I visited a homeware chain whose customers live in small flats. They want a drop-leaf dining table. It stands against a wall as a console on weekdays, seats two with one leaf up and seats four with both. They expect 2,000 a year, at a middle price, with a natural wood look.

**Size**
- Folded: no more than 420 mm deep and 900 mm long.
- Both leaves up: at least 900 mm across the middle.
- It must suit chairs with 450 mm seats. The top is to be 730 to 770 mm high, with 620 mm of free height between the legs for knees and no bars at foot level.
- Mass: 26 kg at most, since it gets moved about.

**Use**
- One person sets it up, with no tools and no loose parts. Lifting a leaf takes 30 N at most at its edge.
- Nothing may swing loose while the table is carried.
- The seam beside a raised leaf is 3 mm wide at most.

**Loads**
- People lean on tables. It should take 1,000 N anywhere on the fixed centre and 200 N anywhere on a raised leaf, without damage or tipping.
- A 60 N sideways kick at any foot must not drop a leaf.

**Surroundings**
- Heated homes, dry in winter and damp in summer, with hard floors, spills and wet cloths.

The maker is a furniture works that cuts wood on routers and buys metalwork to its own drawings. There is money for one small, simple moulding tool at most. Nobody on the line can match parts to each other by hand.

The designer's answer:

**Where the feet can stand**

Tipping decides the layout. The simplest support for a leaf is a pair of slides pulled out from under the centre. The feet then stay inside the 420 mm folded depth, with their middles about 190 mm from the centre line. At the 26 kg limit the table weighs 255 N. A leaf edge 450 mm out then tips it at 255 × 190/260 = 186 N, even before the raised leaf shifts the weight outwards. So a foot has to go out with the leaf, and I choose swinging gates.

A fixed frame with four legs plus two gates would be the steadiest. Each extra leg weighs about 1 kg, and the rails to hold them would use up the mass limit. I use four legs in all. Two stand on a fixed rail that runs diagonally under the centre, 23° off the hinge line. The other two are gates, which stow at the two free corners. An open gate's foot stands 267 mm past the hinge, under a 345 mm leaf. With one leaf up, a load at the middle of its outer edge tips the table at about 230 × 255/115 = 510 N. The price is paid at the corners, as the check shows.

The centre is 310 × 780 mm and each leaf is 345 mm wide. That gives 1,002 mm across with both up and about 687 mm with one, measured over the hanging leaf.

**A gate held only at its top**

A low stretcher would let a gate turn on two pivots far apart, with small forces, but it would lie where feet go. Each gate is therefore an inverted L on one short upright pin. I design the pivot for 150 N m, which 1,000 N makes on the hinge edge about 80 mm from its middle. At 260 mm toward the free corner, just short of tipping, the open gate's foot carries 577 N and the pivot 577 × 0.364 = 210 N m.

The pin runs in two flanged plastic bushes whose middles are 46 mm apart, so each takes 150/0.046 = 3.3 kN, or 18 MPa on its 12 × 15 mm bore. The pin needs holding above and below the rail, so it passes through both flanges of a 5 mm steel channel. Two channels clamp the 28 mm fixed rail between them with four M6 bolts. Their upper flanges reach 216 mm across, keep the rail upright and take twelve screws into the centre top.

A gate rail is 58.7 mm deep and may swell by 1.5%, or 0.9 mm. I leave 0.3 mm of play above its bushes and 1.5 mm below.

The legs are 28 mm oak, 100 mm wide at the top and 45 mm at the foot, and one shape serves all four places. A fixed leg's foot stands about 170 mm outside its joint, so 1,000 N over it makes 170 N m. The round-ended tenon, 70 × 12 mm, then sees about 20 MPa, against about 90 MPa for clear oak; the glue on its cheeks has still to be worked out. The underside of each rail curves into the leg at 80 mm radius, which spreads the joint over up to 127.5 mm of the leg's edge.

**Leaves that settle and stay**

A rule joint would hide the seam when a leaf hangs. It needs matched cutters and hinges set exactly on the curve's centre, and nobody here can fit those by hand. I use square edges and bought steel butt hinges screwed underneath, with the gap set by a 1 mm shim. A hanging leaf then shows a 4.5 mm slit, which I accept.

The hinge lets a leaf rise 2° past level, until solid edge meets solid edge. Under each leaf sits an acetal catch. The opening gate rides under its 7° ramp to a stop, and the leaf settles with a keeper 2.5 mm down behind the leg. At the catch, 2° is 5.7 mm of lift, so raising the leaf frees the gate. A 60 N kick at the foot, 364 mm from the pivot, puts 60 × 364/258 = 85 N on the keeper, whose back is square and cannot ride up.

A small magnet in each gate rail holds the stowed gate against a tab on its bracket. A rubber buffer under each leaf meets a fixed leg and keeps the hanging leaf plumb. The gates slide on PTFE glides, and the fixed legs stand on felt.

**Tops that keep still**

At the same 1.5%, a solid oak leaf would change by about 5 mm in width. I use 25 mm plywood, lipped all round in oak and veneered with 0.5 mm oak on both faces, so that neither face pulls the panel out of flat. The hinge lippings are 28 mm wide, so every hinge screw bites in solid oak.

**Making and building**

The lippings are tongued and glued to the core, sanded level and veneered. The outline, rounded edges and holes are then routed on the glued panel, so no edges need matching. Legs and rails are routed from planed oak, with inside corners that suit the cutter. The brackets are laser-cut and bent, and their pin holes are reamed in line afterwards. The pins are turned. The catch takes the one moulding tool, at 4,000 a year. Hinges, bushes, magnets, glides, buffers and fasteners are bought.

Panels and leg frames are glued first, then lacquered. Bushes and magnets go into the gates, and catches and buffers onto the leaves. The brackets are bolted to the fixed rail, the gates slid in and the pins dropped in from above. The three tops lie face down with shims in the seams while the hinges are screwed on. Last, the underframe is turned over with its pins held in and screwed to the centre top, which shuts the pins in.

**Against the brief**

- Folded depth and length: met, 371 of 420 mm over the hanging leaves and 780 of 900 mm.
- Width open: met, 1,002 mm against 900 mm.
- Seats two and four: met for elbows, if each sitter has 600 mm of edge (the shortest is 656 mm), and to be tried for knees at the ends. An open gate's leg does stand near the knees of whoever sits at that leaf, and a fixed leg near those of whoever sits at an end. The legs still to be added make that two, with about 230 mm between their feet, so whoever sits there must move to one side or sit astride them. That stays open: the added legs must leave room for knees, or the chain be asked about that seat.
- Height: met, 750 mm within 730 to 770 mm.
- Knee room: met except right beside the legs. It is 650 mm under the pivot pins, but the curves under the rails dip below 620 mm in the last 4 mm beside a leg. A 45 mm radius would clear it, if the joint allows. There are no low bars.
- Mass: to be checked, 23.5 kg as modelled. The two fixed legs still to be added leave 26 − 23.5 − 2 = 0.5 kg for their rails and the leaves' latches, and one more rail like the fixed one, about 0.8 litres of oak, uses that up. Anything over 26 kg must come off the cores, with a lighter plywood.
- Leaf lift: met, about 22 of 30 N, half the weight of a 4.5 kg leaf.
- Seam: met, 2.6 of 3 mm at the surface between the eased edges and 1 mm below them.
- Setting up alone, without tools or loose parts: met by the layout. The leaf must be raised before its gate can come out. The pull on a gate is to be tested.
- Nothing loose when carried: missed for the leaves, which hang by their own weight and swing out if the table is tilted. Missed for the gates beyond about 25° of tilt: I estimate 8 N from each magnet, which holds 1.2 N m, and a gate's weight makes up to 3 N m. They need over 20 N each, to be tested. Each hanging leaf needs a bought spring latch to its fixed leg, which snaps shut and is freed by hand before the leaf is lifted. Its seat has still to be worked out: the leg stands 30 mm behind the leaf at the buffer, with its face turned 23° from it, and a hand must reach the release from the table's end.
- Kick: to be tested, with 85 N on the keeper.
- 1,000 N on the centre: met for tipping when folded, with 230 × 326/67 = 1,120 N on the worst corner, missed at a corner whose gate has swung away. There the table tips at about 230 × 237/175 = 310 N on the very corner and just under 500 N when 50 mm in from both edges. Ballast up to 26 kg would add only a tenth. A fixed leg must also stand at each free corner, where the stowed gates' feet carry this load when folded, and the gates need a new place to stow. The model that follows still stows the gates at the free corners. It has neither these legs nor the leaves' latches yet, and it cannot be released without both.
- Strength under 1,000 N: to be tested at 150 N m, where I estimate a little over 200 MPa at the bracket's lug, against a yield of 235 MPa, and 5 mm of springy sinking over an open gate. Missed at 210 N m, with about 280 MPa: the added legs must take that load, or the lug must be thicker.
- 200 N on a leaf: narrowly missed on the rim of a corner, where it tips at about 230 × 237/281 = 195 N. With the two added legs the table weighs at least 250 N. One of them steadies that corner, and the leaf's other corner then holds 250 × 255/301 = 212 N with the open feet where they are now. Moving the gates may shift those feet, so this must be worked out again. Strength is to be tested. The corner far from the gate may sink 9 mm.
- Damp and spills: to be tested. The gate's play can leave a single raised leaf about 0.3° low.
- Cost: not costed, to be worked out before release.

design.py (build123d, millimetres) builds the pieces and their assembly, and ends with product, the parts list, where each made piece names the folder of its shop programs. Its other words: bodies: what moves as one, the first standing still; joins: how the copies of a body hold; joints: a tree, each at 0 in the pose drawn; after: joints that move first; holds_by: the pair that keeps a setting, or hand, or load; stops: copies that meet at the end of a range; order: each copy with the way it comes from, and how far; show: about six seconds of the product at work; carries: the load of its use; yearly: how many are made in a year; spec: the ratings, loads, sizes and flows of such a product.

FILE: design.py
"""Oak gateleg table: a centre top on a diagonal leg frame, two drop leaves and two swinging legs."""
from functools import cache
from math import atan, cos, degrees, radians, sin, sqrt, tan

from build123d import *


# Tops: a plywood core is lipped with oak strips, sanded level, veneered on both faces, and then routed as one panel
HEIGHT = 750
TOP_L = 780  # along the hinges
CENTRE_W = 310
LEAF_W = 345
BOW_R, END_R = 4000, 6000  # a leaf's outer edge and its ends
CORNER_R = 55
SEAM = 1  # set with shims as the hinges are fitted; a leaf rises past level twice as far as its keeper needs
SEAM_EASE = 0.8  # goes through the veneer, so that a seam closes on solid oak
CORE_T = 25
VENEER_T = 0.5  # on both faces, so that a top stays flat
LIP_W, OUTER_LIP_W = 28, 30
END_LIP_W = 40  # under the veneer
CROWN_R, CROWN_FLAT = 12, 4  # edge profile
TONGUE, TONGUE_SET_BACK = 8, 18
GROOVE_DEPTH = 8.5
FIT = 0.2  # glue room
INSIDE_R = 7  # routed inside corners

# Legs and rails
FRAME_T = 28
LEG_TOP_W, LEG_FOOT_W = 100, 45
SPLAY = 12.7  # of a leg's inner edge
LEG_ROUND, EASE = 8, 2  # outer and inner edges
RAIL_DEPTH = 62  # below the legs' tops
ARCH_R = 80
HOUSING = 4  # the rail is let into the leg, so that its arch has no feather edge
SKEW = 23  # fixed frame to hinge line
FIXED_REACH, GATE_REACH = 167, 180  # to a leg's top, from the table's middle and from the gate's pivot
OPEN = 4  # an open gate stands so far past square to the fixed rail
SWING = 62.5  # from stowed to open
TENON_T, TENON_W, TENON_L, TENON_AT = 12, 70, 45, 55  # its middle lies so far down the joint
TENON_FIT, MORTISE_DEPTH = 0.1, 46
PAD_D, PAD_T = 22, 4  # felt under the fixed feet; PTFE glides under the gates, which slide with a load on them

# Gate pivot: a pin through both flanges of a steel channel, and a flanged bush 12 x 14 x 15 in each edge of the gate rail.
# It carries the centre top on the gate at any angle: 150 N m make 3.3 kN on a bush that bears 10 kN
PIVOT = (60, 59)  # across and along the fixed rail
HEEL = 35  # of a gate rail, behind its pivot
GATE_GAP = 3  # over a leg
PLAY_OVER, PLAY_UNDER = 0.3, 1.5  # between a gate's bushes and the flanges; the rail swells into the lower gap
BUSH_BORE, BUSH_D, BUSH_L, BUSH_FLANGE, BUSH_T = 12, 14, 15, 20, 1
BUSH_SEAT = 13.9  # reamed through both seats in one pass
PIN_PLAY, PIN_HEAD, PIN_HEAD_H, PIN_CHAMFER = 0.05, 16, 3, 1
HEAD_ROOM_D, HEAD_ROOM = 20, 3.5  # in the centre top, which shuts the pins in

# Pivot bracket: the two hold the fixed rail between their webs, and their weight steadies the table
SHEET_T, BEND_R, SHEET_CORNER = 5, 5, 6
BRACKET_L, FLANGE_TO, LUG_TO, LUG_W = 270, 108, 76, 110  # flange and lug end so far from the fixed rail's middle
ROOT_R = 5  # where the lug leaves the web
TAB_AT, TAB_W, TAB_H, EAR = 156, 32, 28, 32  # the stop of a stowed gate, from its pivot
FLANGE_HOLES = [(42, -120), (42, -10), (42, 126), (68, 126), (98, 40), (96, -120)]  # a driver passes the gate, open or stowed
BOLT_D, BOLT_L, BOLT_CLEAR, BOLTS_AT, BOLTS_BELOW = 6, 50, 6.6, (35, 105), 46
HEX_AF, BOLT_HEAD_H, NUT_H, LOCK = 10, 4, 5.2, (11.8, 6.1, 1.6)  # ISO 4017, ISO 4032 and DIN 127, all M6
MAGNET_D, MAGNET_T, MAGNET_BORE, MAGNET_DEPTH, MAGNET_BELOW = 6, 3, 6.1, 3.2, 16  # pulls a stowed gate to its tab with about 8 N

# Catch under each leaf
CATCH_L, CATCH_W, CATCH_NOSE, CATCH_LET_IN, CATCH_RIB = 96, 26, 64, 1, 3
STOP_H, KEEPER_H, KEEPER_PLAY, RAMP, DRAFT = 12, 5.5, 1, 7, 1
CATCH_AT = 258  # from the gate's pivot
CATCH_HOLES, CATCH_SINK = (-28, 23), 8.6

# Rubber buffer 25 x 30 under each leaf, on a pan-head screw 4.8 x 25; it meets the fixed leg and keeps the hanging leaf plumb
BUFFER_AT = (245, 269)
BUFFER_D, BUFFER_TIP, BUFFER_H, BUFFER_SEAT, BUFFER_RECESS = 25, 21, 30, 5.6, 11
BUFFER_WASHER = (12.6, 5.3, 1)
PAN_D, PAN_L, PAN_HEAD, PAN_PILOT = 4.8, 25, 9.1, 3.5

# Steel leaf hinge 75 x 50 x 2: its knuckles bear about 800 N, and 200 N on a leaf's corner put 220 N on them
HINGE_Y, HINGE_L, KNUCKLES = 305, 75, 5
FLAP_W, FLAP_T, KNUCKLE_D, PIN_D = 25, 2, 8, 4
FLAP_HOLE, FLAP_HOLES = 4.4, [(12.5, -28), (16.5, 0), (12.5, 28)]

# Wood screw 4 x 25
SCREW_D, SCREW_L, SCREW_HEAD = 4, 25, 8
SCREW_HOLE, DEEP_SINK = 4.5, 10  # in brackets and glides
PILOT_D, PILOT_DEPTH, SCREW_CLEAR = 2.8, 22, 5

# Sizes that follow
TOP_T = CORE_T + 2 * VENEER_T
UNDER = HEIGHT - TOP_T
MID = (HEIGHT + UNDER) / 2
CORE_L = TOP_L - 2 * END_LIP_W
CENTRE_CORE_W = CENTRE_W - 2 * LIP_W
LEAF_CORE_W = LEAF_W - LIP_W - OUTER_LIP_W
LEAF_PIN = Vector((CENTRE_W + SEAM) / 2, 0, UNDER - KNUCKLE_D / 2)
OVERLIFT = 2 * degrees(atan(SEAM / 2 / (HEIGHT - SEAM_EASE - LEAF_PIN.Z)))
LEG_TOP = UNDER - GATE_GAP
SIN, COS = sin(radians(SPLAY)), cos(radians(SPLAY))
LEG_L = (LEG_TOP - PAD_T) / COS
ARCH_TAN = tan(radians(90 - SPLAY) / 2)
JOINT_L = RAIL_DEPTH / COS + ARCH_R * ARCH_TAN
JOINT_FLAT = JOINT_L - sqrt(INSIDE_R**2 - (INSIDE_R - HOUSING) ** 2)
GATE_DROP = SHEET_T + PLAY_OVER + BUSH_T - GATE_GAP  # of a gate rail's top, below its leg's
BRACKET_H = GATE_GAP + RAIL_DEPTH + BUSH_T + PLAY_UNDER + SHEET_T
BEND = BEND_R + SHEET_T
WEB_H = BRACKET_H - 2 * BEND
PIVOT_D, PIVOT_L = BUSH_BORE - PIN_PLAY, BRACKET_H + PIN_CHAMFER


SIDES = [Rot(0, 0, 0), Rot(0, 0, 180)]
FLIP, UPRIGHT = Rot(180, 0, 0), Rot(90, 0, 0)
CENTRE = Pos(0, 0, MID)
FACE, BACK = Pos(0, 0, CORE_T / 2), Pos(0, 0, -CORE_T / 2 - VENEER_T)
LEAF_AXES = [side * Pos(LEAF_PIN) * Rot(0, drop, 0) for side, drop in zip(SIDES, (0, 90))]
LEAVES = [axis * Pos(SEAM / 2, 0, MID - LEAF_PIN.Z) for axis in LEAF_AXES]
LEAF_CORE = Pos(LIP_W + LEAF_CORE_W / 2, 0)
CENTRE_HINGE_LIP = Pos(CENTRE_CORE_W / 2, 0)
LEAF_HINGE_LIP = Pos(LIP_W, 0) * Rot(0, 0, 180)
END_LIP = Pos(0, CORE_L / 2) * Rot(0, 0, 90)
OUTER_LIP = Pos(LEAF_W - OUTER_LIP_W, 0)
OFF_PIN = Pos(0, 0, -KNUCKLE_D / 2)  # from a hinge's pin to the back of its flaps
HINGES = [Pos(0, y) * FLIP * OFF_PIN for y in (-HINGE_Y, HINGE_Y)]
TOP_FLAPS = [side * Pos(LEAF_PIN) * hinge for side in SIDES for hinge in HINGES]
LEAF_FLAPS = [axis * hinge for axis in LEAF_AXES for hinge in HINGES]

FRAME = Pos(0, 0, LEG_TOP) * Rot(0, 0, -SKEW)
FIXED_RAIL = FRAME * Rot(0, 0, 90) * UPRIGHT
PIVOTS = [side * FRAME * Pos(*PIVOT) for side in SIDES]
GATES = [pivot * Rot(0, 0, OPEN - swing) for pivot, swing in zip(PIVOTS, (0, SWING))]
GATE_RAILS = [gate * UPRIGHT for gate in GATES]
BRACKETS = [side * FRAME * Pos(0, 0, GATE_GAP) for side in SIDES]
STOWED = Pos(*PIVOT) * Rot(0, 0, OPEN - SWING)  # the gate, seen from its bracket
TAB = STOWED * Pos(TAB_AT, -FRAME_T / 2) * Rot(0, 0, -90)
LEAN = Rot(0, 0, SPLAY - 90)
LEGS = [side * FIXED_RAIL * Pos(FIXED_REACH, 0) * LEAN for side in SIDES]
LEGS += [rail * Pos(GATE_REACH, 0) * LEAN for rail in GATE_RAILS]
MORTISE = Pos(TENON_AT, HOUSING) * Rot(-90, 0, 0)
PAD = Pos(LEG_L, 0) * LEAN.inverse() * Pos(LEG_FOOT_W / 2, 0) * UPRIGHT
BUSHES = [Pos(0, -GATE_DROP) * UPRIGHT.inverse(), Pos(0, -RAIL_DEPTH) * UPRIGHT]  # on a gate rail
MAGNET = Pos(TAB_AT, -MAGNET_BELOW, FRAME_T / 2)
BOLT_YS = [side * y for side in (1, -1) for y in BOLTS_AT]
BOLTS = [bracket * Pos(FRAME_T / 2 + SHEET_T, y, -BOLTS_BELOW) * Rot(0, 90, 0) for bracket in BRACKETS for y in BOLTS_AT]
LOCKS = [bolt * Pos(0, 0, -FRAME_T - 2 * SHEET_T) * FLIP for bolt in BOLTS]
CATCH = LEAVES[0].inverse() * GATES[0] * Pos(CATCH_AT, 0, GATE_GAP) * Rot(0, 0, 90) * FLIP
CATCH_POCKET = CATCH * Pos(CATCH_L / 2 - CATCH_NOSE, 0)
BUFFER = BACK * Pos(*BUFFER_AT)


def screw_places(flaps, side):
    """Where the screws of these flaps enter the backing."""
    return [flap * Pos(side * x, y) for flap in flaps for x, y in FLAP_HOLES]


def within(piece, places):
    """Places of the table, as seen from a piece's own origin."""
    return [piece.inverse() * place for place in places]


TOP_SCREWS, LEAF_SCREWS = screw_places(TOP_FLAPS, -1), screw_places(LEAF_FLAPS, 1)
FLANGE_SCREWS = [bracket * Pos(*hole) * FLIP for bracket in BRACKETS for hole in FLANGE_HOLES]
CATCH_SCREWS = [CATCH * Pos(x, 0) for x in CATCH_HOLES]
CENTRE_PILOTS, CENTRE_HINGE_PILOTS = within(CENTRE, FLANGE_SCREWS), within(CENTRE, TOP_SCREWS)
HEAD_ROOMS = within(CENTRE, [bracket * Pos(*PIVOT) * FLIP for bracket in BRACKETS])
LEAF_HINGE_PILOTS, BUFFER_PILOT = within(LEAVES[0], LEAF_SCREWS[:6]), [BUFFER * FLIP]
FIXED_TENONS = within(FIXED_RAIL, [leg * MORTISE for leg in LEGS[:2]])
GATE_TENON = GATE_RAILS[0].inverse() * LEGS[2] * MORTISE
RAIL_BOLTS = [Pos(x, GATE_GAP - BOLTS_BELOW, FRAME_T / 2) for x in BOLT_YS]


def bores(places, d, depth):
    """Drills that go into the wood at each place, along its -z."""
    with BuildPart() as drills:
        with Locations(places):
            Cylinder(d / 2, depth, align=(Align.CENTER, Align.CENTER, Align.MAX))
    return drills.part


# Tops
def crowned(outline):
    """A glued panel, routed to its outline: the rim is crowned and the edges at a seam are eased."""
    with BuildPart() as panel:
        extrude(outline, amount=CROWN_FLAT / 2 + CROWN_R, both=True)
        rim = edges().filter_by(Plane.XY)
        fillet(rim - rim.filter_by(Axis.Y), CROWN_R)
        Box(2 * TOP_L, 2 * TOP_L, TOP_T, mode=Mode.INTERSECT)
        chamfer(edges().filter_by(Axis.Y), SEAM_EASE)
    return panel.part


def pilots(places, d=PILOT_D):
    return [bores(places, d, PILOT_DEPTH), bores(places, SCREW_CLEAR, VENEER_T)]


@cache
def centre_top():
    with BuildSketch() as outline:
        Rectangle(CENTRE_W, TOP_L)
    with BuildPart() as panel:
        add(crowned(outline.sketch))
        add(pilots(CENTRE_PILOTS + CENTRE_HINGE_PILOTS), mode=Mode.SUBTRACT)
        add(bores(HEAD_ROOMS, HEAD_ROOM_D, HEAD_ROOM), mode=Mode.SUBTRACT)
    return panel.part


@cache
def leaf_top():
    with BuildSketch() as outline:
        Rectangle(2 * LEAF_W, 2 * TOP_L, align=(Align.MIN, Align.CENTER))
        for y in (END_R - TOP_L / 2, TOP_L / 2 - END_R):
            with Locations((0, y)):
                Circle(END_R, mode=Mode.INTERSECT)
        with Locations(Pos(LEAF_W - BOW_R, 0) * Rot(0, 0, 180)):
            Circle(BOW_R, mode=Mode.INTERSECT)
        fillet(vertices().group_by(Axis.X)[-1], CORNER_R)
    with BuildPart() as panel:
        add(crowned(outline.sketch))
        add(pilots(CATCH_SCREWS + LEAF_HINGE_PILOTS) + pilots(BUFFER_PILOT, PAN_PILOT), mode=Mode.SUBTRACT)
        with BuildSketch(CATCH_POCKET):
            RectangleRounded(CATCH_L + FIT, CATCH_W + FIT, INSIDE_R)
        extrude(amount=-CATCH_LET_IN, mode=Mode.SUBTRACT)
    return panel.part


def lipping(top, place, length):
    """The strip of a top's rim that lies beyond `place`, with a tongue toward the core."""
    with BuildPart() as strip:
        add(place.inverse() * top)
        Box(2 * END_LIP_W, length, CORE_T, align=(Align.MIN, Align.CENTER, Align.CENTER), mode=Mode.INTERSECT)
        with BuildSketch():
            tongue_l = min(length, CORE_L) - 2 * TONGUE_SET_BACK
            Rectangle(TONGUE, tongue_l, align=(Align.MAX, Align.CENTER))
            Rectangle(1, tongue_l + 2 * TONGUE_SET_BACK - 2, align=(Align.MIN, Align.CENTER))
            fillet(vertices().group_by(Axis.X)[1].sort_by(Axis.Y)[1:3], INSIDE_R)
        extrude(amount=(TONGUE - FIT) / 2, both=True)
    return strip.part


def make_hinge_lipping():
    return lipping(centre_top(), CENTRE_HINGE_LIP, TOP_L)


def make_centre_end_lipping():
    return lipping(centre_top(), END_LIP, CENTRE_CORE_W)


def make_leaf_end_lipping():
    return lipping(leaf_top(), LEAF_CORE * END_LIP, LEAF_CORE_W)


def make_outer_lipping():
    return lipping(leaf_top(), OUTER_LIP, TOP_L)


def core(top, place, width):
    """The board in a top, grooved all round for the lippings."""
    with BuildPart() as board:
        add(place.inverse() * top)
        Box(width, CORE_L, CORE_T, mode=Mode.INTERSECT)
        with BuildSketch():
            Rectangle(width, CORE_L)
            Rectangle(width - 2 * GROOVE_DEPTH, CORE_L - 2 * GROOVE_DEPTH, mode=Mode.SUBTRACT)
        extrude(amount=TONGUE / 2, both=True, mode=Mode.SUBTRACT)
    return board.part


def make_centre_core():
    return core(centre_top(), Pos(), CENTRE_CORE_W)


def make_leaf_core():
    return core(leaf_top(), LEAF_CORE, LEAF_CORE_W)


def veneer(top, place):
    """A top's skin, into which its crown runs out."""
    with BuildPart() as sheet:
        add(place.inverse() * top)
        Box(2 * TOP_L, 2 * TOP_L, VENEER_T, align=(Align.CENTER, Align.CENTER, Align.MIN), mode=Mode.INTERSECT)
    return sheet.part


def make_centre_veneer():
    return veneer(centre_top(), FACE)


def make_leaf_veneer():
    return veneer(leaf_top(), FACE)


def make_centre_backing():
    return veneer(centre_top(), BACK)


def make_leaf_backing():
    return veneer(leaf_top(), BACK)


def make_leaf_catch():
    """The opening gate rides under the ramp to the stop, and the leaf drops with the keeper behind the leg."""
    nose, stop, keeper = -CATCH_NOSE, FRAME_T / 2, -FRAME_T / 2 - KEEPER_PLAY
    end, lean = nose + CATCH_L, (STOP_H - GATE_GAP) * tan(radians(DRAFT))
    with BuildPart() as catch:
        with BuildSketch(Plane.XZ):
            Polygon((nose, -CATCH_LET_IN), (end, -CATCH_LET_IN), (end, GATE_GAP), (end - INSIDE_R, GATE_GAP), (stop + CATCH_RIB, STOP_H),
                    (stop + lean, STOP_H), (stop, GATE_GAP), (keeper, GATE_GAP), (keeper, KEEPER_H),
                    (nose + KEEPER_H / tan(radians(RAMP)), KEEPER_H), (nose, 0), align=None)
        extrude(amount=CATCH_W, both=True)
        with BuildSketch(Pos(nose + CATCH_L / 2, 0, -CATCH_LET_IN)):
            RectangleRounded(CATCH_L, CATCH_W, INSIDE_R)
        extrude(amount=2 * STOP_H, taper=DRAFT, mode=Mode.INTERSECT)
        with BuildSketch(Plane.XY.offset(GATE_GAP)):  # keeper and stop stand as two ribs
            Rectangle(2 * CATCH_L, CATCH_W - 2 * CATCH_RIB)
        extrude(amount=STOP_H, taper=-DRAFT, mode=Mode.SUBTRACT)
        with Locations([(x, 0, GATE_GAP) for x in CATCH_HOLES]):
            CounterSinkHole(SCREW_HOLE / 2, CATCH_SINK / 2, counter_sink_angle=90)
    return catch.part


# Frame
def make_leg():
    """x runs down the inner edge, with the grain."""
    level, foot = Vector(SIN, COS), Vector(LEG_L, 0)
    with BuildPart() as leg:
        with BuildSketch():
            Polygon((0, 0), foot, foot + level * LEG_FOOT_W, level * LEG_TOP_W, align=None)
        extrude(amount=FRAME_T / 2, both=True)
        fillet(edges().group_by(SortBy.LENGTH)[-2], LEG_ROUND)
        fillet(edges().filter_by(Axis.X).group_by(Axis.Y)[0], EASE)
        with BuildSketch():
            with BuildLine():
                Polyline((JOINT_L, 0), (0, 0), (0, HOUSING), (JOINT_FLAT, HOUSING))
                RadiusArc((JOINT_FLAT, HOUSING), (JOINT_L, 0), INSIDE_R)
            make_face()
        extrude(amount=FRAME_T / 2, both=True, mode=Mode.SUBTRACT)
        with BuildSketch(MORTISE):
            SlotOverall(TENON_W, TENON_T)
        extrude(amount=MORTISE_DEPTH, mode=Mode.SUBTRACT)
        add(bores([PAD], PILOT_D, PILOT_DEPTH), mode=Mode.SUBTRACT)
    return leg.part


def rail_arm(heel, reach, rise, tenon):
    """A rail from x = heel to its tenon; its upper edge lies `rise` above the leg's top."""
    def on_leg(along, across):
        return Vector(reach + along * SIN + across * COS, across * SIN - along * COS)

    spring = Vector(reach + RAIL_DEPTH * SIN / COS - ARCH_R * ARCH_TAN, -RAIL_DEPTH)
    tip, corner, shoulder = on_leg(JOINT_L, 0), on_leg(JOINT_L, HOUSING), on_leg(JOINT_FLAT, HOUSING)
    top = on_leg((HOUSING * SIN - rise) / COS, HOUSING)
    with BuildPart() as arm:
        with BuildSketch():
            with BuildLine():
                Polyline(tip, corner, top, (heel, rise), (heel, -RAIL_DEPTH), spring)
                RadiusArc(spring, tip, ARCH_R)
            make_face()
        extrude(amount=FRAME_T / 2, both=True)
        rim = edges().filter_by(Plane.XY)
        fillet(rim.filter_by(Axis.X).group_by(Axis.Y)[0] + rim.filter_by(GeomType.CIRCLE), EASE)
        with BuildSketch():  # the horn's tip fits the routed end of the housing
            with BuildLine():
                Polyline(tip, on_leg(JOINT_L + HOUSING, 0), on_leg(JOINT_L, 2 * HOUSING), shoulder)
                RadiusArc(tip, shoulder, -INSIDE_R)
            make_face()
        extrude(amount=FRAME_T, both=True, mode=Mode.SUBTRACT)
        with BuildSketch(tenon):
            SlotOverall(TENON_W - TENON_FIT, TENON_T - TENON_FIT)
        extrude(amount=TENON_L)
    return arm.part


def make_fixed_rail():
    with BuildPart() as rail:
        add(rail_arm(0, FIXED_REACH, GATE_GAP, FIXED_TENONS[0]))
        mirror(about=Plane.YZ)
        add(bores(RAIL_BOLTS, BOLT_CLEAR, FRAME_T), mode=Mode.SUBTRACT)
    return rail.part


def make_gate_rail():
    with BuildPart() as rail:
        add(rail_arm(-HEEL, GATE_REACH, -GATE_DROP, GATE_TENON))
        add(bores(BUSHES[:1], BUSH_SEAT, RAIL_DEPTH), mode=Mode.SUBTRACT)
        add(bores([MAGNET], MAGNET_BORE, MAGNET_DEPTH), mode=Mode.SUBTRACT)
    return rail.part


def flange_outline():
    """The flat of a bracket's upper flange, with the ear that carries the tab."""
    with BuildSketch() as flange:
        with Locations((FRAME_T / 2 + BEND, 0)):
            Rectangle(FLANGE_TO - FRAME_T / 2 - BEND, BRACKET_L, align=(Align.MIN, Align.CENTER))
        fillet(vertices().group_by(Axis.X)[-1], SHEET_CORNER)
        with Locations(TAB * Pos(BEND, 0)):
            Rectangle(EAR, TAB_W, align=(Align.MIN, Align.CENTER))
    return flange.sketch


def web_outline():
    """The flat of a bracket's web, from its upper bend along x; two round roots lead into the lug."""
    with BuildSketch() as web:
        Rectangle(WEB_H - ROOT_R, BRACKET_L, align=(Align.MIN, Align.CENTER))
        with Locations((0, -PIVOT[1])):
            Rectangle(WEB_H, LUG_W + 2 * ROOT_R, align=(Align.MIN, Align.CENTER))
        with Locations([(WEB_H, side * (LUG_W / 2 + ROOT_R) - PIVOT[1]) for side in (-1, 1)]):
            Circle(ROOT_R, mode=Mode.SUBTRACT)
    return web.sketch


def tongue(length, width):
    """The flat of a lug or tab, from its bend along x."""
    with BuildSketch() as flat:
        Rectangle(length, width, align=(Align.MIN, Align.CENTER))
        fillet(vertices().group_by(Axis.X)[-1], SHEET_CORNER)
    return flat.sketch

def make_pivot_bracket():
    """x runs out from the fixed rail's middle, and the centre top lies on z = 0."""
    web = Pos(FRAME_T / 2, 0)
    lug = web * Pos(0, PIVOT[1], -BRACKET_H)
    with BuildPart() as bracket:
        extrude(flange_outline(), amount=SHEET_T, dir=(0, 0, -1))
        extrude(web * Pos(SHEET_T, 0, -BEND) * Rot(0, 90, 0) * FLIP * web_outline(), amount=SHEET_T)
        extrude(lug * Pos(BEND, 0) * tongue(LUG_TO - FRAME_T / 2 - BEND, LUG_W), amount=SHEET_T)
        extrude(TAB * Pos(0, 0, -BEND) * Rot(0, 90, 0) * tongue(TAB_H - BEND, TAB_W), amount=SHEET_T)
        for corner, width in ((web, BRACKET_L), (lug * FLIP, LUG_W), (TAB, TAB_W)):
            with BuildSketch(corner * Pos(BEND, 0, -BEND) * UPRIGHT):
                Circle(BEND)
                Circle(BEND_R, mode=Mode.SUBTRACT)
                Rectangle(BEND, BEND, align=(Align.MAX, Align.MIN), mode=Mode.INTERSECT)
            extrude(amount=width / 2, both=True)
        add(bores([Pos(*PIVOT)], BUSH_BORE, BRACKET_H), mode=Mode.SUBTRACT)
        add(bores([web * Pos(SHEET_T, y, -BOLTS_BELOW) * Rot(0, 90, 0) for y in BOLT_YS], BOLT_CLEAR, SHEET_T), mode=Mode.SUBTRACT)
        with Locations([Pos(*hole, -SHEET_T) * FLIP for hole in FLANGE_HOLES]):
            CounterSinkHole(SCREW_HOLE / 2, DEEP_SINK / 2, SHEET_T, 90)
    return bracket.part


def make_pivot_pin():
    with BuildPart() as pin:
        Cylinder(PIVOT_D / 2, PIVOT_L, align=(Align.CENTER, Align.CENTER, Align.MAX))
        chamfer(edges().sort_by(Axis.Z)[0], PIN_CHAMFER)
        Cylinder(PIN_HEAD / 2, PIN_HEAD_H, align=(Align.CENTER, Align.CENTER, Align.MIN))
    return pin.part


# Bought parts
def ring(outside, bore, length):
    with BuildPart() as piece:
        with BuildSketch():
            Circle(outside / 2)
            Circle(bore / 2, mode=Mode.SUBTRACT)
        extrude(amount=length)
    return piece.part

def on_pin(d, start, end):
    """A round length on a hinge's axis."""
    with BuildPart() as rod:
        with Locations((0, (start + end) / 2, KNUCKLE_D / 2)):
            Cylinder(d / 2, end - start, rotation=(90, 0, 0))
    return rod.part


def flap(side):
    """Half a butt hinge, its back on z = 0 and its pin along y; the flap at -x has the outer knuckles."""
    step, neck = HINGE_L / KNUCKLES, KNUCKLE_D / 2 + 0.2
    with BuildPart() as half:
        with Locations((side * (FLAP_W + neck) / 2, 0, FLAP_T / 2)):
            Box(FLAP_W - neck, HINGE_L, FLAP_T)
        for k in range(side > 0, KNUCKLES, 2):
            y, wide = (k + 0.5) * step - HINGE_L / 2, step - 0.15 * (0 < k < KNUCKLES - 1)
            add(on_pin(KNUCKLE_D, y - wide / 2, y + wide / 2))
            with Locations((side * neck / 2, y, FLAP_T / 2)):
                Box(neck, wide, FLAP_T)
        add(on_pin(PIN_D + 0.08, -HINGE_L / 2, HINGE_L / 2), mode=Mode.SUBTRACT)
        with Locations(screw_places([Pos(0, 0, FLAP_T)], side)):
            CounterSinkHole(FLAP_HOLE / 2, SCREW_HEAD / 2, FLAP_T, 90)
    return half.part


def make_top_flap():
    end = HINGE_L / 2
    with BuildPart() as half:
        add(flap(-1))
        add([on_pin(PIN_D, -end, end), on_pin(KNUCKLE_D, -end, 4 - end)])  # the pin, tight in the first knuckle
    return half.part


def make_leaf_flap():
    return flap(1)


def screw(d, length, head, top):
    """A pointed shank under a head with this half-section, whose cross recess opens at z = top."""
    with BuildPart() as piece:
        with BuildSketch(Plane.XZ):
            Polygon((0, top), (0, -length), (0.05 * d, -length), (d / 2, 1.2 * d - length), *head, align=None)
        revolve()
        with BuildSketch(Plane.XY.offset(top)):
            Rectangle(d, 0.8)
            Rectangle(0.8, d)
        extrude(amount=-1.2, mode=Mode.SUBTRACT)
    return piece.part


def make_wood_screw():
    return screw(SCREW_D, SCREW_L, [(SCREW_D / 2, (SCREW_D - SCREW_HEAD) / 2), (SCREW_HEAD / 2, 0)], 0)


def make_buffer_screw():
    return screw(PAN_D, PAN_L, [(PAN_D / 2, 0), (PAN_HEAD / 2, 0), (PAN_HEAD / 2, 2.3), (3, 4)], 4)


def make_buffer_washer():
    return Pos(0, 0, -BUFFER_SEAT) * ring(*BUFFER_WASHER)


def make_buffer():
    with BuildPart() as buffer:
        Cone(BUFFER_TIP / 2, BUFFER_D / 2, BUFFER_H, align=(Align.CENTER, Align.CENTER, Align.MAX))
        fillet(edges().group_by(Axis.Z)[0], 1.9)
        Hole(BUFFER_WASHER[1] / 2)
        add(bores([Pos(0, 0, -BUFFER_SEAT)], BUFFER_RECESS, BUFFER_H), mode=Mode.SUBTRACT)
        add(make_buffer_washer(), mode=Mode.SUBTRACT)
    return buffer.part


def make_lock_washer():
    with BuildPart() as washer:
        add(ring(*LOCK))
        with Locations(Pos(LOCK[0] / 2, 0, LOCK[2] / 2) * Rot(30, 0, 0)):  # the split
            Box(LOCK[0] / 2, 0.4, 4 * LOCK[2], mode=Mode.SUBTRACT)
    return washer.part


def make_bolt():
    with BuildPart() as bolt:
        with BuildSketch():
            RegularPolygon(HEX_AF / 2, 6, major_radius=False)
        extrude(amount=BOLT_HEAD_H)
        Cylinder(BOLT_D / 2, BOLT_L, align=(Align.CENTER, Align.CENTER, Align.MAX))
    return bolt.part


def make_nut():
    with BuildPart() as nut:
        with BuildSketch():
            RegularPolygon(HEX_AF / 2, 6, major_radius=False)
            Circle(BOLT_D / 2, mode=Mode.SUBTRACT)
        extrude(amount=NUT_H)
    return nut.part


def make_bush():
    with BuildPart() as bush:
        Cylinder(BUSH_D / 2, BUSH_L - BUSH_T, align=(Align.CENTER, Align.CENTER, Align.MAX))
        chamfer(edges().sort_by(Axis.Z)[0], BUSH_T / 2)
        Cylinder(BUSH_FLANGE / 2, BUSH_T, align=(Align.CENTER, Align.CENTER, Align.MIN))
        Hole(BUSH_BORE / 2)
    return bush.part


def make_magnet():
    with BuildPart() as magnet:
        Cylinder(MAGNET_D / 2, MAGNET_T, align=(Align.CENTER, Align.CENTER, Align.MIN))
    return magnet.part


def make_glide():
    with BuildPart() as glide:
        add(make_pad())
        fillet(edges().sort_by(Axis.Z)[-1], PAD_T / 2)
        with Locations((0, 0, PAD_T)):
            CounterSinkHole(SCREW_HOLE / 2, DEEP_SINK / 2, counter_sink_angle=90)
    return glide.part


def make_pad():
    with BuildPart() as pad:
        Cylinder(PAD_D / 2, PAD_T, align=(Align.CENTER, Align.CENTER, Align.MIN))
    return pad.part


HINGE_SCREWS = [place * Pos(0, 0, FLAP_T) for place in TOP_SCREWS + LEAF_SCREWS]
FIXING_SCREWS = [place * Pos(0, 0, SHEET_T - (DEEP_SINK - SCREW_HEAD) / 2) for place in FLANGE_SCREWS]
FIXING_SCREWS += [leaf * place * Pos(0, 0, GATE_GAP - (CATCH_SINK - SCREW_HEAD) / 2) for leaf in LEAVES for place in CATCH_SCREWS]
FIXING_SCREWS += [leg * PAD * Pos(0, 0, PAD_T - (DEEP_SINK - SCREW_HEAD) / 2) for leg in LEGS[2:]]
HINGE_LIPS = [side * CENTRE * CENTRE_HINGE_LIP for side in SIDES] + [leaf * LEAF_HINGE_LIP for leaf in LEAVES]
LEAF_END_LIPS = [leaf * turn * LEAF_CORE * END_LIP for leaf in LEAVES for turn in (Rot(0, 0, 0), FLIP)]

if __name__ == "__main__":
    centre_core, centre_veneer, centre_backing = make_centre_core(), make_centre_veneer(), make_centre_backing()
    leaf_core, leaf_veneer, leaf_backing = make_leaf_core(), make_leaf_veneer(), make_leaf_backing()
    hinge_lipping, centre_end_lipping = make_hinge_lipping(), make_centre_end_lipping()
    leaf_end_lipping, outer_lipping = make_leaf_end_lipping(), make_outer_lipping()
    leaf_catch, leg, fixed_rail, gate_rail = make_leaf_catch(), make_leg(), make_fixed_rail(), make_gate_rail()
    top_flap, leaf_flap = make_top_flap(), make_leaf_flap()
    pivot_bracket, pivot_pin, bush, magnet = make_pivot_bracket(), make_pivot_pin(), make_bush(), make_magnet()
    buffer, buffer_washer, buffer_screw = make_buffer(), make_buffer_washer(), make_buffer_screw()
    wood_screw, bolt, lock_washer, nut = make_wood_screw(), make_bolt(), make_lock_washer(), make_nut()
    pad, glide = make_pad(), make_glide()
    assembly = Compound(children=[
        CENTRE * centre_core,  # Centre core-1
        CENTRE * FACE * centre_veneer,  # Centre veneer-1
        CENTRE * BACK * centre_backing,  # Centre backing-1
        *[side * CENTRE * END_LIP * centre_end_lipping for side in SIDES],  # Centre end lipping
        *[place * hinge_lipping for place in HINGE_LIPS],  # Hinge lipping
        *[leaf * LEAF_CORE * leaf_core for leaf in LEAVES],  # Leaf core
        *[leaf * FACE * leaf_veneer for leaf in LEAVES],  # Leaf veneer
        *[leaf * BACK * leaf_backing for leaf in LEAVES],  # Leaf backing
        *[place * leaf_end_lipping for place in LEAF_END_LIPS],  # Leaf end lipping
        *[leaf * OUTER_LIP * outer_lipping for leaf in LEAVES],  # Outer lipping
        *[leaf * CATCH * leaf_catch for leaf in LEAVES],  # Leaf catch
        FIXED_RAIL * fixed_rail,  # Fixed rail-1
        *[place * gate_rail for place in GATE_RAILS],  # Gate rail
        *[place * leg for place in LEGS],  # Leg
        *[place * PAD * pad for place in LEGS[:2]],  # Foot pad
        *[place * PAD * glide for place in LEGS[2:]],  # Gate glide
        *[place * top_flap for place in TOP_FLAPS],  # Leaf hinge fixed flap
        *[place * leaf_flap for place in LEAF_FLAPS],  # Leaf hinge moving flap
        *[place * wood_screw for place in HINGE_SCREWS],  # Hinge screw
        *[leaf * BUFFER * buffer for leaf in LEAVES],  # Buffer
        *[leaf * BUFFER * buffer_washer for leaf in LEAVES],  # Buffer washer
        *[leaf * BUFFER * Pos(0, 0, -BUFFER_SEAT) * FLIP * buffer_screw for leaf in LEAVES],  # Buffer screw
        *[place * pivot_bracket for place in BRACKETS],  # Pivot bracket
        *[place * Pos(*PIVOT) * pivot_pin for place in BRACKETS],  # Pivot pin
        *[rail * place * bush for rail in GATE_RAILS for place in BUSHES],  # Bush
        *[rail * MAGNET * Pos(0, 0, -MAGNET_DEPTH) * magnet for rail in GATE_RAILS],  # Magnet
        *[place * bolt for place in BOLTS],  # Bolt
        *[place * lock_washer for place in LOCKS],  # Lock washer
        *[place * Pos(0, 0, LOCK[2]) * nut for place in LOCKS],  # Nut
        *[place * wood_screw for place in FIXING_SCREWS],  # Fixing screw
    ])


def copies(name, first, count=1):
    return [f"{name}-{n}" for n in range(first, first + count)]


def way(place, x, y, z):
    """One of a place's own directions, in the table's axes."""
    return [round(v, 6) for v in (place * Pos(x, y, z)).position - place.position]


def put(names, place, direction, travel=40):
    return {"put": names, "from": way(place, *direction), "travel": travel}


def from_below(names, travel):
    return {"put": names, "from": [0, 0, -1], "travel": travel}


def top_pieces(n):
    """Core, lippings and veneers of the centre top (0) or of a leaf (1, 2)."""
    if n == 0:
        return "Centre core-1", copies("Centre end lipping", 1, 2) + copies("Hinge lipping", 1, 2), ["Centre veneer-1", "Centre backing-1"]
    lips = copies("Leaf end lipping", 2 * n - 1, 2) + [f"Outer lipping-{n}", f"Hinge lipping-{n + 2}"]
    return f"Leaf core-{n}", lips, [f"Leaf veneer-{n}", f"Leaf backing-{n}"]


def top_joins(n):
    board, lips, veneers = top_pieces(n)
    return [[piece, board, "glue"] for piece in lips + veneers] + [[sheet, lip, "glue"] for sheet in veneers for lip in lips]


def top_steps(n, place):
    board, lips, veneers = top_pieces(n)
    ways = [(0, 1, 0), (0, -1, 0), (1, 0, 0), (-1, 0, 0), (0, 0, 1), (0, 0, -1)]
    return [{"put": [board]}, *[put([piece], place, w) for piece, w in zip(lips + veneers, ways)]]


def leg_steps(n, *foot):
    return [put([f"Leg-{n}"], LEGS[n - 1], (0, 1, 0), 60), *[from_below([name], 30) for name in foot]]


def gate_steps(n):
    fittings = zip([*copies("Bush", 2 * n - 1, 2), f"Magnet-{n}"], [*BUSHES, MAGNET])
    return [{"put": [f"Gate rail-{n}"]}, *leg_steps(n + 2, f"Gate glide-{n}", f"Fixing screw-{n + 16}"),
            *[put([name], GATE_RAILS[n - 1] * at, (0, 0, 1)) for name, at in fittings]]


def gate_joins(n):
    rail = f"Gate rail-{n}"
    return [[f"Leg-{n + 2}", rail, "glue"], [f"Magnet-{n}", rail, "glue"], *[[bush, rail, "press"] for bush in copies("Bush", 2 * n - 1, 2)]]


def frame_steps():
    steps = [{"put": ["Fixed rail-1"]}, *leg_steps(1, "Foot pad-1"), *leg_steps(2, "Foot pad-2")]
    steps += [put([f"Pivot bracket-{n}"], BRACKETS[n - 1], (1, 0, 0)) for n in (1, 2)]
    steps += [put(copies(name, 2 * n - 1, 2), BRACKETS[n - 1], (side, 0, 0), 55) for n in (1, 2) for name, side in (("Bolt", 1), ("Lock washer", -1), ("Nut", -1))]
    return [*steps, *[put([f"@gate {n}"], GATES[n - 1], (1, 0, 0), 250) for n in (1, 2)], put(copies("Pivot pin", 1, 2), CENTRE, (0, 0, 1), 80)]


def leaf_fittings(n):
    return [[f"Leaf catch-{n}"], copies("Fixing screw", 11 + 2 * n, 2), [f"Buffer-{n}", f"Buffer washer-{n}"], [f"Buffer screw-{n}"]]


def hanging_steps(n):
    def screws(first):
        return put(copies("Hinge screw", first, 6), HINGE_SCREWS[first - 1], (0, 0, 1), 26)

    hinges = [put([f"Leaf hinge fixed flap-{k}", f"Leaf hinge moving flap-{k}"], CENTRE, (0, 0, -1)) for k in (2 * n - 1, 2 * n)]
    return [*hinges, screws(6 * n - 5), put([f"@leaf {n}"], LEAVES[n - 1], (0, 0, 1)), screws(7 + 6 * n)]


def leaf_body(n):
    board, lips, veneers = top_pieces(n)
    return [board, *lips, *veneers, *sum(leaf_fittings(n), []), *copies("Leaf hinge moving flap", 2 * n - 1, 2), *copies("Hinge screw", 7 + 6 * n, 6)]


def gate_body(n):
    return [f"Gate rail-{n}", f"Leg-{n + 2}", f"Gate glide-{n}", f"Fixing screw-{n + 16}", f"Magnet-{n}", *copies("Bush", 2 * n - 1, 2)]


def made(name, material="oak", finish="oak"):
    return {name: {"folder": name.lower().replace(" ", "_"), "material": material, "finish": finish}}


LEAF_HINGE = {"bought": "table leaf hinge 75 x 50 x 2, brass-plated steel, 3 screws a leaf", "material": "mild steel", "finish": "brass"}
DOOR_BUFFER = "screw-on rubber door buffer 25 x 30 with moulded-in washer"
ZINC_STEEL = {"material": "zinc steel", "finish": "zinc steel"}

product = {
    "name": "Oak gateleg drop-leaf table",
    "yearly": 2000,
    "pieces": {
        **made("Centre core", "plywood", "plywood"), **made("Centre veneer"), **made("Centre backing"),
        **made("Leaf core", "plywood", "plywood"), **made("Leaf veneer"), **made("Leaf backing"),
        **made("Hinge lipping"), **made("Centre end lipping"), **made("Leaf end lipping"), **made("Outer lipping"),
        **made("Leaf catch", "acetal (POM)", "black plastic"), **made("Fixed rail"), **made("Gate rail"), **made("Leg"),
        **made("Pivot bracket", "mild steel S235", "zinc steel"), **made("Pivot pin", "free-cutting steel 11SMnPb30", "zinc steel"),
        "Leaf hinge fixed flap": {**LEAF_HINGE, "grams": 44},
        "Leaf hinge moving flap": {**LEAF_HINGE, "grams": 32},
        "Hinge screw": {"bought": "WOOD 4x25", "finish": "brass"},  # brass-plated steel
        "Fixing screw": {"bought": "WOOD 4x25"},
        "Buffer": {"bought": DOOR_BUFFER, "material": "rubber", "finish": "black rubber", "grams": 13},
        "Buffer washer": {"bought": DOOR_BUFFER, **ZINC_STEEL, "grams": 0.8},
        "Buffer screw": {"bought": "TAPPING 4.8x25"},
        "Bush": {"bought": "flanged plain bush 12 x 14 x 15, flange 20, plastic", "material": "filled pa6 with solid lubricant",
                 "finish": "dark grey plastic", "grams": 1.1},
        "Magnet": {"bought": "MAGNET 6x3"},
        "Bolt": {"bought": "ISO4017 M6x50"},
        "Nut": {"bought": "ISO4032 M6"},
        "Lock washer": {"bought": "spring lock washer M6, DIN 127 B, 6.1 x 11.8 x 1.6", **ZINC_STEEL, "grams": 0.9},
        "Foot pad": {"bought": "self-adhesive felt pad 22 x 4", "material": "felt", "finish": "grey felt", "grams": 0.4},
        "Gate glide": {"bought": "screw-on furniture glide 22 x 4, PTFE", "material": "PTFE", "finish": "grey plastic", "grams": 2.5},
    },
    "bodies": {"frame": ["Fixed rail-1"], "right leaf": leaf_body(1), "left leaf": leaf_body(2), "right gate": gate_body(1), "left gate": gate_body(2)},
    # The glue that holds a leg is on the tenon's cheeks, 70 across the grain
    "joins": [*top_joins(0), *top_joins(1), *top_joins(2), *gate_joins(1), *gate_joins(2),
              *[[f"Leg-{n}", piece, "glue"] for n in (1, 2) for piece in ("Fixed rail-1", f"Foot pad-{n}")]],
    "joints": [
        {"name": "right lift", "type": "hinge", "on": "frame", "moves": "right leaf", "at": list(LEAF_AXES[0].position), "axis": [0, -1, 0],
         "range": [-90, OVERLIFT], "after": {"right swing": -SWING}, "holds_by": ["Leaf catch-1", "Leg-3"]},
        {"name": "left lift", "type": "hinge", "on": "frame", "moves": "left leaf", "at": list(LEAF_AXES[1].position), "axis": [0, 1, 0],
         "range": [0, 90 + OVERLIFT], "holds_by": "hand"},
        # An open gate is held by its leaf's keeper, a stowed one by its magnet
        {"name": "right swing", "type": "hinge", "on": "frame", "moves": "right gate", "at": list(PIVOTS[0].position), "axis": [0, 0, 1],
         "range": [-SWING, 0], "after": {"right lift": OVERLIFT}},
        {"name": "left swing", "type": "hinge", "on": "frame", "moves": "left gate", "at": list(PIVOTS[1].position), "axis": [0, 0, 1],
         "range": [0, SWING], "after": {"left lift": 90 + OVERLIFT}},
    ],
    "stops": [
        {"joint": "right lift", "at": OVERLIFT, "between": ["Hinge lipping-3", "Hinge lipping-1"]},
        {"joint": "left lift", "at": 90 + OVERLIFT, "between": ["Hinge lipping-4", "Hinge lipping-2"]},
        {"joint": "right lift", "at": -90, "between": ["Buffer-1", "Leg-1"]},
        {"joint": "left lift", "at": 0, "between": ["Buffer-2", "Leg-2"]},
        {"joint": "right swing", "at": 0, "between": ["Leg-3", "Leaf catch-1"]},
        {"joint": "right swing", "at": -SWING, "between": ["Gate rail-1", "Pivot bracket-1"]},
        {"joint": "left swing", "at": SWING, "between": ["Leg-4", "Leaf catch-2"]},
        {"joint": "left swing", "at": 0, "between": ["Gate rail-2", "Pivot bracket-2"]},
    ],
    # The table is built face down with both leaves flat; the ways in are given for it standing
    "order": [
        *[{"group": f"leaf {n}", "steps": top_steps(n, LEAVES[n - 1]) + [put(names, LEAVES[n - 1], (0, 0, -1)) for names in leaf_fittings(n)]} for n in (1, 2)],
        *[{"group": f"gate {n}", "steps": gate_steps(n)} for n in (1, 2)],
        {"group": "underframe", "steps": frame_steps()},
        *top_steps(0, CENTRE), *hanging_steps(1), *hanging_steps(2),
        from_below(["@underframe"], 400), from_below(copies("Fixing screw", 1, 12), 30),
    ],
    "show": [
        {"move": {"left lift": 90 + OVERLIFT}, "seconds": 1.4}, {"move": {"left swing": SWING}, "seconds": 1.2}, {"move": {"left lift": 90}, "seconds": 0.5},
        {"move": {"right lift": OVERLIFT}, "seconds": 0.5}, {"move": {"right swing": -SWING}, "seconds": 1.2}, {"move": {"right lift": -90}, "seconds": 1.4},
    ],
    "carries": [{"on": ["Centre veneer-1"], "newtons": 1000}, {"on": ["Leaf veneer-1"], "newtons": 200}],
    "spec": {"size": [None, TOP_L, HEIGHT], "grams": 23500,
             # A sideways knock at the open gate's foot, as hard as it takes to slide the table
             "loads": [{"on": "Leg-3", "newtons": 60, "way": way(GATES[0], 0, 1, 0), "at": list((LEGS[2] * PAD * Pos(0, 0, -20)).position)}]},
}
